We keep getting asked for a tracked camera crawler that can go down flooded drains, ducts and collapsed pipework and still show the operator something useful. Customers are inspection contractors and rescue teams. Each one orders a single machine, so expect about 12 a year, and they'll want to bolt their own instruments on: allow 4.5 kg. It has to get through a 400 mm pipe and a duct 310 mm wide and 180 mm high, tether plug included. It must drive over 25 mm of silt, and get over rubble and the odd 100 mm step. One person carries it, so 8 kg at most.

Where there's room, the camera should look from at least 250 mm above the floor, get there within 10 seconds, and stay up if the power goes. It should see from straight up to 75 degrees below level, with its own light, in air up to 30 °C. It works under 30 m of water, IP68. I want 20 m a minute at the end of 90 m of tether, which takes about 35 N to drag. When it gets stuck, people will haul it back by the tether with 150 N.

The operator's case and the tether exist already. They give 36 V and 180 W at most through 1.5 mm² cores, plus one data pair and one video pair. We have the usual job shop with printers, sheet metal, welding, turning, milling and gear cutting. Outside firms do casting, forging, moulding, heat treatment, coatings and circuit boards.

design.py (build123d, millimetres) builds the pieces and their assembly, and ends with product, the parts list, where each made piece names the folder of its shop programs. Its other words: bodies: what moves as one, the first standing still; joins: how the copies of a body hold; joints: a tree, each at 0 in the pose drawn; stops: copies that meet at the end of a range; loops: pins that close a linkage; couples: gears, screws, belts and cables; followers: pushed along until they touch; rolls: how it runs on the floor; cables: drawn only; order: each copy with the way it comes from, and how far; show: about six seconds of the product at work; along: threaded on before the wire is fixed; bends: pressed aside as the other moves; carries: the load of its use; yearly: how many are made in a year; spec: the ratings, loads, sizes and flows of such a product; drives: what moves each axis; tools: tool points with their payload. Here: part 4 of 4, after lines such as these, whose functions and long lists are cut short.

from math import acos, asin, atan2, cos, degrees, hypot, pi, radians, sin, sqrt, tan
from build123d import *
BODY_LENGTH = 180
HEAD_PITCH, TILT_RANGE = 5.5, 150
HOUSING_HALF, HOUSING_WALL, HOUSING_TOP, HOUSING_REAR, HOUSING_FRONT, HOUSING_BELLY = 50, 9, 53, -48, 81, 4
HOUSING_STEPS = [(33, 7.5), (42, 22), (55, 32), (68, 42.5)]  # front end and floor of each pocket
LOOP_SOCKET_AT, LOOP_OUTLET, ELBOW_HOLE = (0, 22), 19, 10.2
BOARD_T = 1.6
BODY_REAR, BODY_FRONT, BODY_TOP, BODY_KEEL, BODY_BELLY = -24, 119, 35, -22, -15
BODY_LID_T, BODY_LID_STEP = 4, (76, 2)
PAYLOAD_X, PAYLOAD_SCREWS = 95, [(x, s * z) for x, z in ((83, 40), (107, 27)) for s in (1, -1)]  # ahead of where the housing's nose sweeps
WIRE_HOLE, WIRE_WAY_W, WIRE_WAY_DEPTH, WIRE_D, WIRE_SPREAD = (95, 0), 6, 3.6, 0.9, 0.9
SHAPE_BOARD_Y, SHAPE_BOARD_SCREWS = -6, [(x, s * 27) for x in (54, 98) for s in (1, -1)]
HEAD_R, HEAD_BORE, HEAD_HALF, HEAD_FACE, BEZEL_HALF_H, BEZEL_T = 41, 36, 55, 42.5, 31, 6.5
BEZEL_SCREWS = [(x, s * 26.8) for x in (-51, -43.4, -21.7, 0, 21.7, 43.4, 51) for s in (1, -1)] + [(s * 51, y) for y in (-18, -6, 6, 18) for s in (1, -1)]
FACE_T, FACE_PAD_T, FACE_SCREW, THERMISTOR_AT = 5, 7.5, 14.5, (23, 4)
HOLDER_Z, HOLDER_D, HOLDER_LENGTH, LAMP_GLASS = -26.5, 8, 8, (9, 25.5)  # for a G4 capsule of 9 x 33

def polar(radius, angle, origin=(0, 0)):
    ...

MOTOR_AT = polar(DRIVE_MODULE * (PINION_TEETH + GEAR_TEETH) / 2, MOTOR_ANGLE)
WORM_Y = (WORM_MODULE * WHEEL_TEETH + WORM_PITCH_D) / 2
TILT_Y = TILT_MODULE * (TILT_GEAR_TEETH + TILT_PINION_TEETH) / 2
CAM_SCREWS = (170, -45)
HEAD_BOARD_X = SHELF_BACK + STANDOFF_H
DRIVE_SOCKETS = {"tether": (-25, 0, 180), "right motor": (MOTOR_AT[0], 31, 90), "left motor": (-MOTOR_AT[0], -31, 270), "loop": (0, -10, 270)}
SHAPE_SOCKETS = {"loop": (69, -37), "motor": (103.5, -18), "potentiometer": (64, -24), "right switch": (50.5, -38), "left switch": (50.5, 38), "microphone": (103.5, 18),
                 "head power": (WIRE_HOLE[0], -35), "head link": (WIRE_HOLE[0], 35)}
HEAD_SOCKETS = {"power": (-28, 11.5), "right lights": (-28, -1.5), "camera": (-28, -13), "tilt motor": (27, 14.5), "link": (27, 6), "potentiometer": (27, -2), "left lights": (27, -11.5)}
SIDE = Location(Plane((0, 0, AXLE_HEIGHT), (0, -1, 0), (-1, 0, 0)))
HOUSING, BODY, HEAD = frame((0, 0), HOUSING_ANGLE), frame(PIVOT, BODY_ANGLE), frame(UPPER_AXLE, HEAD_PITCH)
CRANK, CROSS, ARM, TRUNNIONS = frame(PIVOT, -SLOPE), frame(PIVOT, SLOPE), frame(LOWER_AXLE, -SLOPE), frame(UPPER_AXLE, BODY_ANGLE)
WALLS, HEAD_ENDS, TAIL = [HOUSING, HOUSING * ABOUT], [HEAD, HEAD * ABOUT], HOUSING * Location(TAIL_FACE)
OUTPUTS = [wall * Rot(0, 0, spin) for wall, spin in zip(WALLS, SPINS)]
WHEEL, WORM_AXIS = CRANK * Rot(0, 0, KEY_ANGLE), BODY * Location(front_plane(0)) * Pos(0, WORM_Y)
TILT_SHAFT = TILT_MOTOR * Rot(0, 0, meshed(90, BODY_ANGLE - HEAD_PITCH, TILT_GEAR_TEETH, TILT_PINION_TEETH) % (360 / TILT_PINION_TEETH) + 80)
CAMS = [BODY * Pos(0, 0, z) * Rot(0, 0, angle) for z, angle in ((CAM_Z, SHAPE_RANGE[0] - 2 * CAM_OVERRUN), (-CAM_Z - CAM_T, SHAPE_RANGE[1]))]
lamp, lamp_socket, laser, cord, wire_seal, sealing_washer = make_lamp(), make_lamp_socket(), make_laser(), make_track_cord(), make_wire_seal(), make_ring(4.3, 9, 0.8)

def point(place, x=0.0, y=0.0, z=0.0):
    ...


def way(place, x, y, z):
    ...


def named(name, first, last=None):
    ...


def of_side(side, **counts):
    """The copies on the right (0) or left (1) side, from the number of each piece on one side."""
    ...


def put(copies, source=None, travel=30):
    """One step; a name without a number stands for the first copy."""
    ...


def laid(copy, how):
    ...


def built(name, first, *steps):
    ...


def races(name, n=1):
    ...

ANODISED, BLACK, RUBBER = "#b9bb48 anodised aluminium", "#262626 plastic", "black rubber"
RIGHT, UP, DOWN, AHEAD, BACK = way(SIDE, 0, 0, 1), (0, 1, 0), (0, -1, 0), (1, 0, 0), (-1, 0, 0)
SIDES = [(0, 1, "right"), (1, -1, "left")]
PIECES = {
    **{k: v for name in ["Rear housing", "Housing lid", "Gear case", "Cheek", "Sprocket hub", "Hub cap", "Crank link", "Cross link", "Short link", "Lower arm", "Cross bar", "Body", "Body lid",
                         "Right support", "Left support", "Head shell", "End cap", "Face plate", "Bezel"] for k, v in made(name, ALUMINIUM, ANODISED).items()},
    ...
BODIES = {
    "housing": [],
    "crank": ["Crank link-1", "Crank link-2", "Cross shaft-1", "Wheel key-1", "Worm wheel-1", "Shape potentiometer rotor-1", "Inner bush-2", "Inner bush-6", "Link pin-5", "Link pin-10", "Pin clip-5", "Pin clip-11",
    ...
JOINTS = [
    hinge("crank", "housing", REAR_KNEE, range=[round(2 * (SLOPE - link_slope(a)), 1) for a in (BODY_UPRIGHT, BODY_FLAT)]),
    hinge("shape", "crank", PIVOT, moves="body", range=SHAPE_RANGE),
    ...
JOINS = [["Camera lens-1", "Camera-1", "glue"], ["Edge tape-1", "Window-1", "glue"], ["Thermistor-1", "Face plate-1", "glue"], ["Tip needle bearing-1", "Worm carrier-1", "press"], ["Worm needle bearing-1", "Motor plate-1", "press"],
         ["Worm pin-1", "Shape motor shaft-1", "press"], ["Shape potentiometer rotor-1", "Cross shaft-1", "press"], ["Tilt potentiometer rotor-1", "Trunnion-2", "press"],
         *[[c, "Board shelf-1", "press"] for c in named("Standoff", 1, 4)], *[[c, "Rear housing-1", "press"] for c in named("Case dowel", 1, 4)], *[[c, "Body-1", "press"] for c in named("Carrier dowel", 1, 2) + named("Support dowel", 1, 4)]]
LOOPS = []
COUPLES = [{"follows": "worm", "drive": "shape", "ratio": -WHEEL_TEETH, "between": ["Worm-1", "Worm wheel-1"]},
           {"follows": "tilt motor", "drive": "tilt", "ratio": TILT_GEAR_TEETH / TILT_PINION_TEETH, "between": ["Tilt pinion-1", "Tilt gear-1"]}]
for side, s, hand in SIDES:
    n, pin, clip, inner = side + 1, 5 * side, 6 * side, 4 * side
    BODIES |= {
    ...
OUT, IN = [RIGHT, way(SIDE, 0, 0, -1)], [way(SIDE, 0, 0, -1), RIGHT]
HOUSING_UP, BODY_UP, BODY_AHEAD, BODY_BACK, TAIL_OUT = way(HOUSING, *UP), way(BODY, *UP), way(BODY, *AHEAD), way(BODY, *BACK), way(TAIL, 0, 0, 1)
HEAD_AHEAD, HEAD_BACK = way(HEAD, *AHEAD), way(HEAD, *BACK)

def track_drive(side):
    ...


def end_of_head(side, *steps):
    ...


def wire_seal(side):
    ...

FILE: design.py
def scissor(side):
    n, out, inward, hand = side + 1, OUT[side], IN[side], SIDES[side][2]
    rear_mid, rear_knee, rear_foot, front_knee, front_foot = of_side(side, Link_pin=5)
    bushes, clips, behind = of_side(side, Inner_bush=4), of_side(side, Pin_clip=6), way(SIDE, *BACK)
    return [put(f"Thrust washer-{n}", out), put(f"Rod-{n}", out), put(f"Crank pin-{n}", out), put(f"Arm pin-{n}", inward, 20), put(f"Thrust washer-{n + 2}", out),
            built(f"{hand} crank link", f"Crank link-{n}", put(bushes[1], out), put([rear_knee, front_foot], inward)), put(f"@{hand} crank link", out),
            built(f"{hand} arm", f"Lower arm-{n}", put(bushes[3], out), put(front_knee, inward), put(f"Lower axle-{n}", out), put(of_side(side, Axle_screw=4), inward)), put(f"@{hand} arm", out),
            built(f"{hand} rear tie", f"Short link-{n}", put(bushes[::2], out), put([rear_mid, rear_foot], inward)),
            built(f"{hand} cross link", f"Cross link-{n}", put(f"Pivot bush-{n}", inward), put(f"@{hand} rear tie", inward), put(clips[2], behind, 12)), put(f"@{hand} cross link", out),
            built(f"{hand} front tie", f"Short link-{n + 2}", put(of_side(side, Outer_bush=2), inward)), put(f"@{hand} front tie", out),
            put(clips[3:], behind, 12), put(f"Pivot clip-{n}", way(CRANK, *BACK), 12)]


def wheels(side):
    n, out, hand = side + 1, OUT[side], SIDES[side][2]
    return [put(f"Cheek-{n}", out), put(of_side(side, Cheek_screw=2), out), put(of_side(side, Pin_clip=6)[:2], way(SIDE, *BACK), 12), put(f"Drive key-{2 * n}", way(OUTPUTS[side], *AHEAD)),
            *[put(f"{name}-{n}", out) for name in ("Sprocket hub", "Hub washer", "Hub screw", "Sprocket", "Hub cap")], put(of_side(side, Sprocket_screw=6), out),
            *[step for k, level, screws in ((side, "Lower", out), (side + 2, "Upper", IN[side])) for step in (
                built(f"{hand} {level.lower()} idler", f"{level} hub-{n}", put(f"Idler disc-{k + 1}", screws), put(of_side(k, Disc_screw=4), screws)),
                put(f"@{hand} {level.lower()} idler", out), put(f"Idler washer-{k + 1}", out), put(f"Idler screw-{k + 1}", out))],
            *[laid(copy, "wound") for copy in of_side(side, Track=1, Track_cord=2)]]  # an endless loop, rolled onto the wheels in the slackest shape and then tensioned by the jack screw


# The leads of both bulkhead sockets and of the elbow pass their holes and nuts with bare crimps, which then click into their plugs.
# The head comes with its leads and both wire seals, whose plugs pass the body's walls; its own plugs are mated through the front opening, with the camera outside on its service loops.
ORDER = [
    built("housing", "Rear housing", put("Loop socket", way(HOUSING, *DOWN)), put("Elbow nut", HOUSING_UP, 60), *[put(of_side(side, Drive_motor=1, Drive_motor_shaft=1), IN[side], 120) for side in (0, 1)], *track_drive(0), *track_drive(1),
          put("Bulkhead connector", TAIL_OUT),
          *[put(copies, HOUSING_UP) for copies in ("Drive board", named("Drive board screw", 1, 4), "Housing O-ring", "Housing lid", named("Housing lid screw", 1, 8) + named("Panel screw", 1, 2), "Port O-ring", "Port cap")]),
    built("tilt drive", "Tilt bridge", put(["Tilt motor", "Tilt motor shaft"], IN[0]), put(named("Tilt motor screw", 1, 2), RIGHT), put("Tilt pinion", RIGHT), put("Tilt pinion screw", way(TILT_SHAFT, *AHEAD), 8)),
    end_of_head(0, put("Tilt gear", IN[0]), put("Tilt gear screw", BODY_AHEAD), put("@tilt drive", IN[0]), put(named("Bridge screw", 1, 2), IN[0])),
    built("shelf", "Board shelf", put(named("Standoff", 1, 4), HEAD_BACK)),
    end_of_head(1, put(["Tilt potentiometer", "Tilt potentiometer rotor"], IN[1]), put("Tilt potentiometer screw", IN[1]), put("@shelf", IN[1]), put(named("Shelf screw", 1, 2), IN[1]),
                put("Head board", HEAD_AHEAD, 8), put(named("Head board screw", 1, 4), HEAD_AHEAD)),
    built("camera", "Face plate", put("Thermistor", HEAD_BACK), put("Camera bracket", HEAD_BACK), put(named("Bracket screw", 1, 4), HEAD_BACK), put(["Camera", "Camera lens"], HEAD_BACK, 60), put(named("Reflector", 1, 2), HEAD_AHEAD, 40), put(named("Lamp socket", 1, 2), HEAD_BACK),
          *[put(of_side(side, Camera_screw=2), OUT[side]) for side in (0, 1)], put(named("Lamp", 1, 2), HEAD_AHEAD, 40), put(named("Laser", 1, 2), HEAD_AHEAD), put("Glare ring", HEAD_AHEAD)),
    built("pane", "Window", laid("Edge tape-1", "wound")), wire_seal(0), wire_seal(1),
    *[built(f"{hand} side", f"{hand.title()} support", put(f"Stop pin-{side + 1}", IN[side]), put(f"Wire cover-{side + 1}", IN[side]), put(f"Jack screw-{side + 1}", BODY_BACK)) for side, _, hand in SIDES],
    built("head", "Head shell", put("Sealing washer-2", HEAD_BACK), put("Leak test plug-2", HEAD_BACK),
          *[step for side, _, hand in SIDES for step in (put(f"@{hand} cap", OUT[side], 110), put(of_side(side, End_cap_screw=6), OUT[side]))], put("@camera", HEAD_AHEAD, 80),
          *[put(copies, HEAD_AHEAD) for copies in (named("Face screw", 1, 4), "Window O-ring", "@pane", "Window gasket", "Bezel", named("Bezel screw", 1, len(BEZEL_SCREWS)))],
          put("@right side", RIGHT, 60), put(of_side(0, Trunnion_screw=4), RIGHT)),
    built("worm shaft", "Worm", put(races("Worm"), BODY_AHEAD), put(races("Tip"), BODY_BACK)),
    built("shape motor", "Motor plate", put("Worm needle bearing", BODY_BACK), put(["Shape motor", "Shape motor shaft"], BODY_AHEAD), put(named("Shape motor screw", 1, 4), BODY_BACK), put("Worm shim", BODY_BACK)),
    built("worm drive", "Worm carrier", put("Tip needle bearing", BODY_BACK), put("@worm shaft", BODY_AHEAD, 60), put("@shape motor", BODY_AHEAD), put(named("Plate screw", 1, 4), BODY_AHEAD), put("Worm pin", BODY_UP)),
    built("keyed shaft", "Cross shaft", put("Wheel key", way(WHEEL, *AHEAD))),
    put("Body"), put("Elbow", BODY_BACK), put("Elbow nut-2", BODY_AHEAD, 8), put(["Worm wheel", *named("Limit cam", 1, 2)], BODY_UP, 60), put(["Shape potentiometer", "Shape potentiometer rotor"], BODY_UP, 60), put("@keyed shaft", OUT[1], 160),
    *[put(copies, OUT[side], 40) for side in (0, 1) for copies in (races("Shaft", side + 1), f"Circlip-{side + 1}", f"Shaft seal-{side + 1}")],
    *[put(f"Cam screw-{k + 1}", way(cam, *polar(1, angle), 0), 60) for k, (cam, angle) in enumerate(zip(CAMS, CAM_SCREWS))],
    put(["Microphone", "Sealing washer"], BODY_AHEAD), put("Leak test plug", BODY_AHEAD), *[put(of_side(side, Support_dowel=2), OUT[side]) for side in (0, 1)],
    *[put(copies, BODY_UP, 60) for copies in ("Shape potentiometer screw", of_side(0, Limit_switch=1, Switch_button=1), of_side(1, Limit_switch=1, Switch_button=1), named("Switch screw", 1, 4), "Shape board", named("Shape board screw", 1, 4), named("Carrier dowel", 1, 2),
                                              "@worm drive", named("Carrier screw", 1, 4))],
    put("@right seal", RIGHT), put("@head", RIGHT, 60), put(of_side(0, Support_screw=2, Pad_screw=2), RIGHT),
    put("@left seal", OUT[1]), put("@left side", OUT[1], 60), put(of_side(1, Support_screw=2, Pad_screw=2, Trunnion_screw=4), OUT[1]),
    *[put(copies, OUT[side]) for side in (0, 1) for copies in (f"Upper axle-{side + 1}", of_side(side, Slide_washer=2), of_side(side, Slide_screw=2))],
    *[put(copies, BODY_UP) for copies in ("Body O-ring", "Body lid", named("Body lid screw", 1, 6) + named("Long lid screw", 1, 4) + named("Payload screw", 1, 4) + named("Blanking screw", 1, 2))],
    *scissor(0), *scissor(1), put("Cross bar", way(SIDE, *DOWN)), *[put(of_side(side, Bar_screw=2), OUT[side]) for side in (0, 1)],
    put("@housing", way(SIDE, *BACK), 100), put(["Loop plug", "Loop ring"], way(HOUSING, *DOWN), 12), *wheels(0), *wheels(1),
    put(["Tether plug", "Locking ring", "Plug boot"], TAIL_OUT),
]


def along(body, place, *points):
    return [[body, point(place, *p)] for p in points]


def cable(d, finish, *through):
    return {"d": d, "finish": finish, "through": [stop for leg in through for stop in leg]}


def into_head_board(socket, dy=0.0, dz=0.0):
    x, y = HEAD_SOCKETS[socket]
    return along("head", HEAD, *[(HEAD_BOARD_X + BOARD_T + high, y + dy, dz - x) for high in (8, 1)])


def service_loop(s, offset):
    """Under the camera and back, so that it can lie outside the shell while its plugs are mated."""
    return along("head", HEAD, *[(x + offset, y, s * z) for x, y, z in ((6, -20, 26), (13, -24, 19), (15, -25, 9), (9, -28, 3), (1, -29, 7), (-2, -28, 17), (-5, -21, 25))])


def into_shape_board(socket, dx=0.0, high=5):
    x, y = SHAPE_SOCKETS[socket]
    return along("body", BODY, (x + dx, SHAPE_BOARD_Y + BOARD_T + high, -y), (x + dx, SHAPE_BOARD_Y + BOARD_T + 1, -y))


RED, GREY, POLES = "red plastic", "grey plastic", [(0.6, "red plastic"), (-0.6, "black plastic")]
DRIVE_WIRE_Y = HOUSING_STEPS[-1][1] + BOARD_T + 2.5
CABLES = [
    cable(8, "#e6cf1e plastic", along("housing", TAIL, (0, 0, 112), (0, 0, 135), (0, -12, 180), (0, -40, 235))),
    cable(5, RUBBER, along("housing", HOUSING, (0, HOUSING_BELLY - LOOP_OUTLET, 11), (0, HOUSING_BELLY - LOOP_OUTLET, -4), (10, -12, -26)), along("body", BODY, (-41, 13, -26), (-30, 14, -4), (-30, 14, 22))),
    cable(2.5, GREY, along("housing", HOUSING, (0, 3, 22), (-0.5, 12, 22), (-0.5, 25, 22), (-0.5, 38, 22), (-0.3, 44.3, 19.6), (0, DRIVE_WIRE_Y, 14), (0, DRIVE_WIRE_Y, 10))),
    cable(2.5, GREY, along("body", BODY, (-25, 14, 33), (-10, 14, 33), (20, 14, 34), (56, 14, 36.5), (65.5, 10.5, 37)), into_shape_board("loop", high=7)),
    cable(1.5, GREY, along("body", BODY, (*polar(12.5, 45), 25), (15, 13, 25), (30, 13, 25), (55, 12, 24), (62, 8, 24)), into_shape_board("potentiometer")),
    cable(1.5, GREY, along("head", HEAD, (-14, -19, 6), (-14, -23, 5), (-12, -28, -2), (-8, -31, -14), (-6, -32, -24), (-2, -33, -16), (-4, -33, 0), (-8, -31, 14), (-11, -26, 24), (-13, -18, 28)), into_head_board("camera")),
    cable(1.2, GREY, along("head", HEAD, (-12.5, 0, -39.8), (-15.5, 0, -38.5), (-16, -1, -33), (-15.5, -2, -28.5)), into_head_board("potentiometer")),
    *[cable(1.2, finish, along("housing", TAIL, (e, 0, -2), (e, 0, -12), (e, 0, -24)), along("housing", HOUSING, (-43, 36.6, e), (-37.5, 39.5, e), (-33, 45.5, 1.6 * e), (-29, DRIVE_WIRE_Y, 2.4 * e), (DRIVE_SOCKETS["tether"][0] + 7, DRIVE_WIRE_Y, 3 * e)))
      for e, finish in [(-2.2, RED), (-1, "black plastic"), (0.4, GREY), (2, GREY)]],
]
for e, finish in POLES:
    CABLES += [
        *[cable(1, finish, along("body", BODY, (103.5 + k + e, WORM_Y, 10.5), (103.5 + k + e, WORM_Y - 0.8, 14), (103.5 + k + e, 16, 18)), into_shape_board("motor", k + e)) for k in (-1.2, 1.2)],  # motor and brake
        cable(1, finish, along("body", BODY, (111.5, 20 + e, -22), (107, 19.5 + e, -22), (103.5 - e, 14, -21)), into_shape_board("microphone", -e)),
        cable(1, finish, along("head", HEAD, (0, TILT_Y + e, -17), (-1, TILT_Y + e, -22), (-7, 23 + e, -26.5), (-13, 16.5 + e, -27)), into_head_board("tilt motor", e)),
        cable(0.6, finish, along("head", HEAD, (34.5, 4 + e, THERMISTOR_AT[0]), (20, 3 + e, 23.3), (8, e, 23.8), (4 + e, -5, 24.5), (4.5 + e, -13, 24.5)), service_loop(1, e - 2.4), along("head", HEAD, (-12, -9, 26.5 + e)), into_head_board("right lights", e - 2.5)),
    ]
    for side, s, hand in SIDES:
        x, lights = s * MOTOR_AT[0] + e, f"{hand} lights"
        CABLES += [
            cable(1.2, finish, along("housing", HOUSING, (x, 30, -s * 39.2), (x, 37, -s * 39.3), (x, 42.5, -s * 39.3), (x, 45.6, -s * 38), (x, DRIVE_WIRE_Y, -s * 35), (x, DRIVE_WIRE_Y, -s * 31))),
            cable(1, finish, along("body", BODY, (22, 0, s * 36 + e), (27, 0.5, s * 36 + e), (38, 7, s * 37 + e), (46.5, 7, s * 38)), into_shape_board(f"{hand} switch", e)),
            cable(1, finish, along("head", HEAD, (HEAD_FACE + HOLDER_Z - HOLDER_LENGTH, -8, s * 29 + e), (5.5, -9.5, s * 28.5 + e), (4.5 + e, -14, s * 27.5)), service_loop(s, e), along("head", HEAD, (-11, -13, s * 27 + e)), into_head_board(lights, e)),
            cable(1, finish, along("head", HEAD, (18.5, 12, s * 30 + e), (13, 11, s * 28.5 + e), (8.5, 5, s * 26 + e), (7 + e, -3, s * 24.5), (7.5 + e, -13, s * 24.5)), service_loop(s, e + 2.4), along("head", HEAD, (-9, -11, s * 27 + e)), into_head_board(lights, e + 2.5)),
        ]
# Four single wires on each side; they lie under the cover in the support, and twist freely inside the head
for (side, s, hand), feed in zip(SIDES, ("power", "link")):
    for k, (a, b) in enumerate([(1, 1), (1, -1), (-1, 1), (-1, -1)]):
        x, up, out, near = WIRE_HOLE[0], a * WIRE_SPREAD, b * WIRE_SPREAD, WIRE_D / 2 + 0.02
        covered = [(at, a * near, s * (58.35 - b * near)) for at in range(101, 165, 9)]
        CABLES += [cable(WIRE_D, GREY if side else POLES[k // 2][1], into_shape_board(f"head {feed}", 2 * k - 3, 9)[::-1],
                         along("body", BODY, (x + 1.5 * k - 2.25, 8 + up, s * 38.5), (x + out, 3 + up, s * 42), (x + out, up, s * 46), (x + out, up, s * 50), (x + out, up, s * 55.5), (x + 1.4 + out / 2, a * near, s * (57.8 - b * near)), *covered,
                               (171, a * near, s * (58 - b * near)), (176.5, a * near, s * (58 - b * near)), (179.1 - out / 2, a * near, s * (56.9 - b * near)), *[(BODY_LENGTH - out, up, s * z) for z in (54, 51, 46, 42)]),
                         along("head", HEAD, (-out, up, s * 30), (-2.5 - out, 2 + up, s * (25.5 + out)), (-6, 9 + up, s * (24 + out)), (-11, HEAD_SOCKETS[feed][1] + 4 + up, s * (25 + out))), into_head_board(feed, k - 1.5))]

product = {
    "name": "Sealed shape-changing tracked camera crawler",
    "yearly": 12,
    "pieces": PIECES,
    "bodies": BODIES,
    "joins": JOINS,
    "joints": JOINTS,
    "stops": [{"joint": "tilt", "at": s * TILT_RANGE, "between": ["End cap-1", "Stop pin-1"]} for s in (1, -1)],
    "loops": LOOPS,
    "bends": [[f"Track cord-{cord}", f"Idler disc-{disc}"] for cord, disc in ((2, 1), (3, 2), (1, 3), (4, 4))],
    "couples": COUPLES,
    "followers": [{"joint": f"{hand} switch", "between": of_side(side, Switch_button=1, Limit_cam=1), "toward": -1} for side, _, hand in SIDES],
    "drives": [*[{"joint": f"{hand} drive", "by": of_side(side, Drive_motor=1, Drive_motor_shaft=1), "rated": 2.5, "peak": 5, "speed": 410} for side, _, hand in SIDES],
               {"joint": "shape", "by": ["Shape motor-1", "Shape motor shaft-1"], "rated": 10, "peak": 14, "speed": 17},
               {"joint": "tilt", "by": ["Tilt motor-1", "Tilt motor shaft-1"], "rated": 0.8, "peak": 1.2, "speed": 30}],
    "order": ORDER,
    # Supply: 36 V, 6 A from the operator's batteries, through his 6.3 A fuse and stop button, down the tether's 1.5 mm2 cores to the drive board (8 A plugs, 7 A back-up fuse); all drives stop after 0.5 s without a command.
    # 36 V, 5 A at the most: both track motors (drive board, one 3.6 A bridge each, limited to 1.8 A) and, through a 2 A fuse and the loop, the shape motor (shape board, one bridge, limited to 0.53 A), its brake (0.06 A, open only while the motor is driven) and the converter (0.85 A).
    # The drive board measures the total, and lowers the track motors' limit to keep it at 5 A.
    # 12 V, 3 A: step-down converter on the shape board, through the right trunnion, two wires a pole, to the head board: lamps (1.7 A), camera (0.2 A, filtered), tilt motor (bridge, limited to 0.16 A).
    # In still air the head sheds 17 W at 0.6 W/K, by its skin and into the supports, and so runs 29 K warm: both lamps stay fully on up to 36 C of air.
    # Beyond that the head board dims them to keep the face plate's thermistor under 65 C, and cuts them at 70 C; all in the head bears 70 C or more.
    # 5 V on each board: controller, RS-485, potentiometers, limit switches, lasers, the microphone's amplifier (sampled at 8 kHz, sent by RS-485) and the balanced video driver.
    # RS-485 and video run by the left trunnion, the loop and the tether; the operator's video input is isolated.
    "cables": CABLES,
    "rolls": {"along": [0, -1, 0], "wheels": [["right drive", "Sprocket-1"], ["left drive", "Sprocket-2"]], "driven_by": "right drive"},
    "tools": [{"on": "Bezel-1", "at": point(HEAD, HEAD_FACE + BEZEL_T), "payload_kg": 0}, {"on": "Body lid-1", "at": point(BODY, PAYLOAD_X, BODY_TOP + BODY_LID_T + BODY_LID_STEP[1]), "payload_kg": 4.5}],
    "carries": [{"on": ["Body lid-1"], "newtons": 45}],
    "show": [{"light": True, "seconds": 0.5}, {"move": {"right drive": -180, "left drive": -180}, "seconds": 1.5}, {"move": {"shape": 10, "tilt": -40}, "seconds": 1}, {"move": {"shape": -7, "tilt": 115}, "seconds": 2}, {"move": {"shape": 0, "tilt": 0}, "seconds": 1}],
    # The 3 bar are those of 30 m of water, and press from outside
    "spec": {"grams": 6400, "size": [276, None, None], "volts": 36, "watts": 180, "ip": 68,
             "loads": [{"in": copy, "bar": 3} for copy in ("Rear housing-1", "Body-1", "Head shell-1")] + [{"on": "Tether plug-1", "newtons": 150, "way": TAIL_OUT}, {"joint": "shape", "newton_metres": 14}]},
}
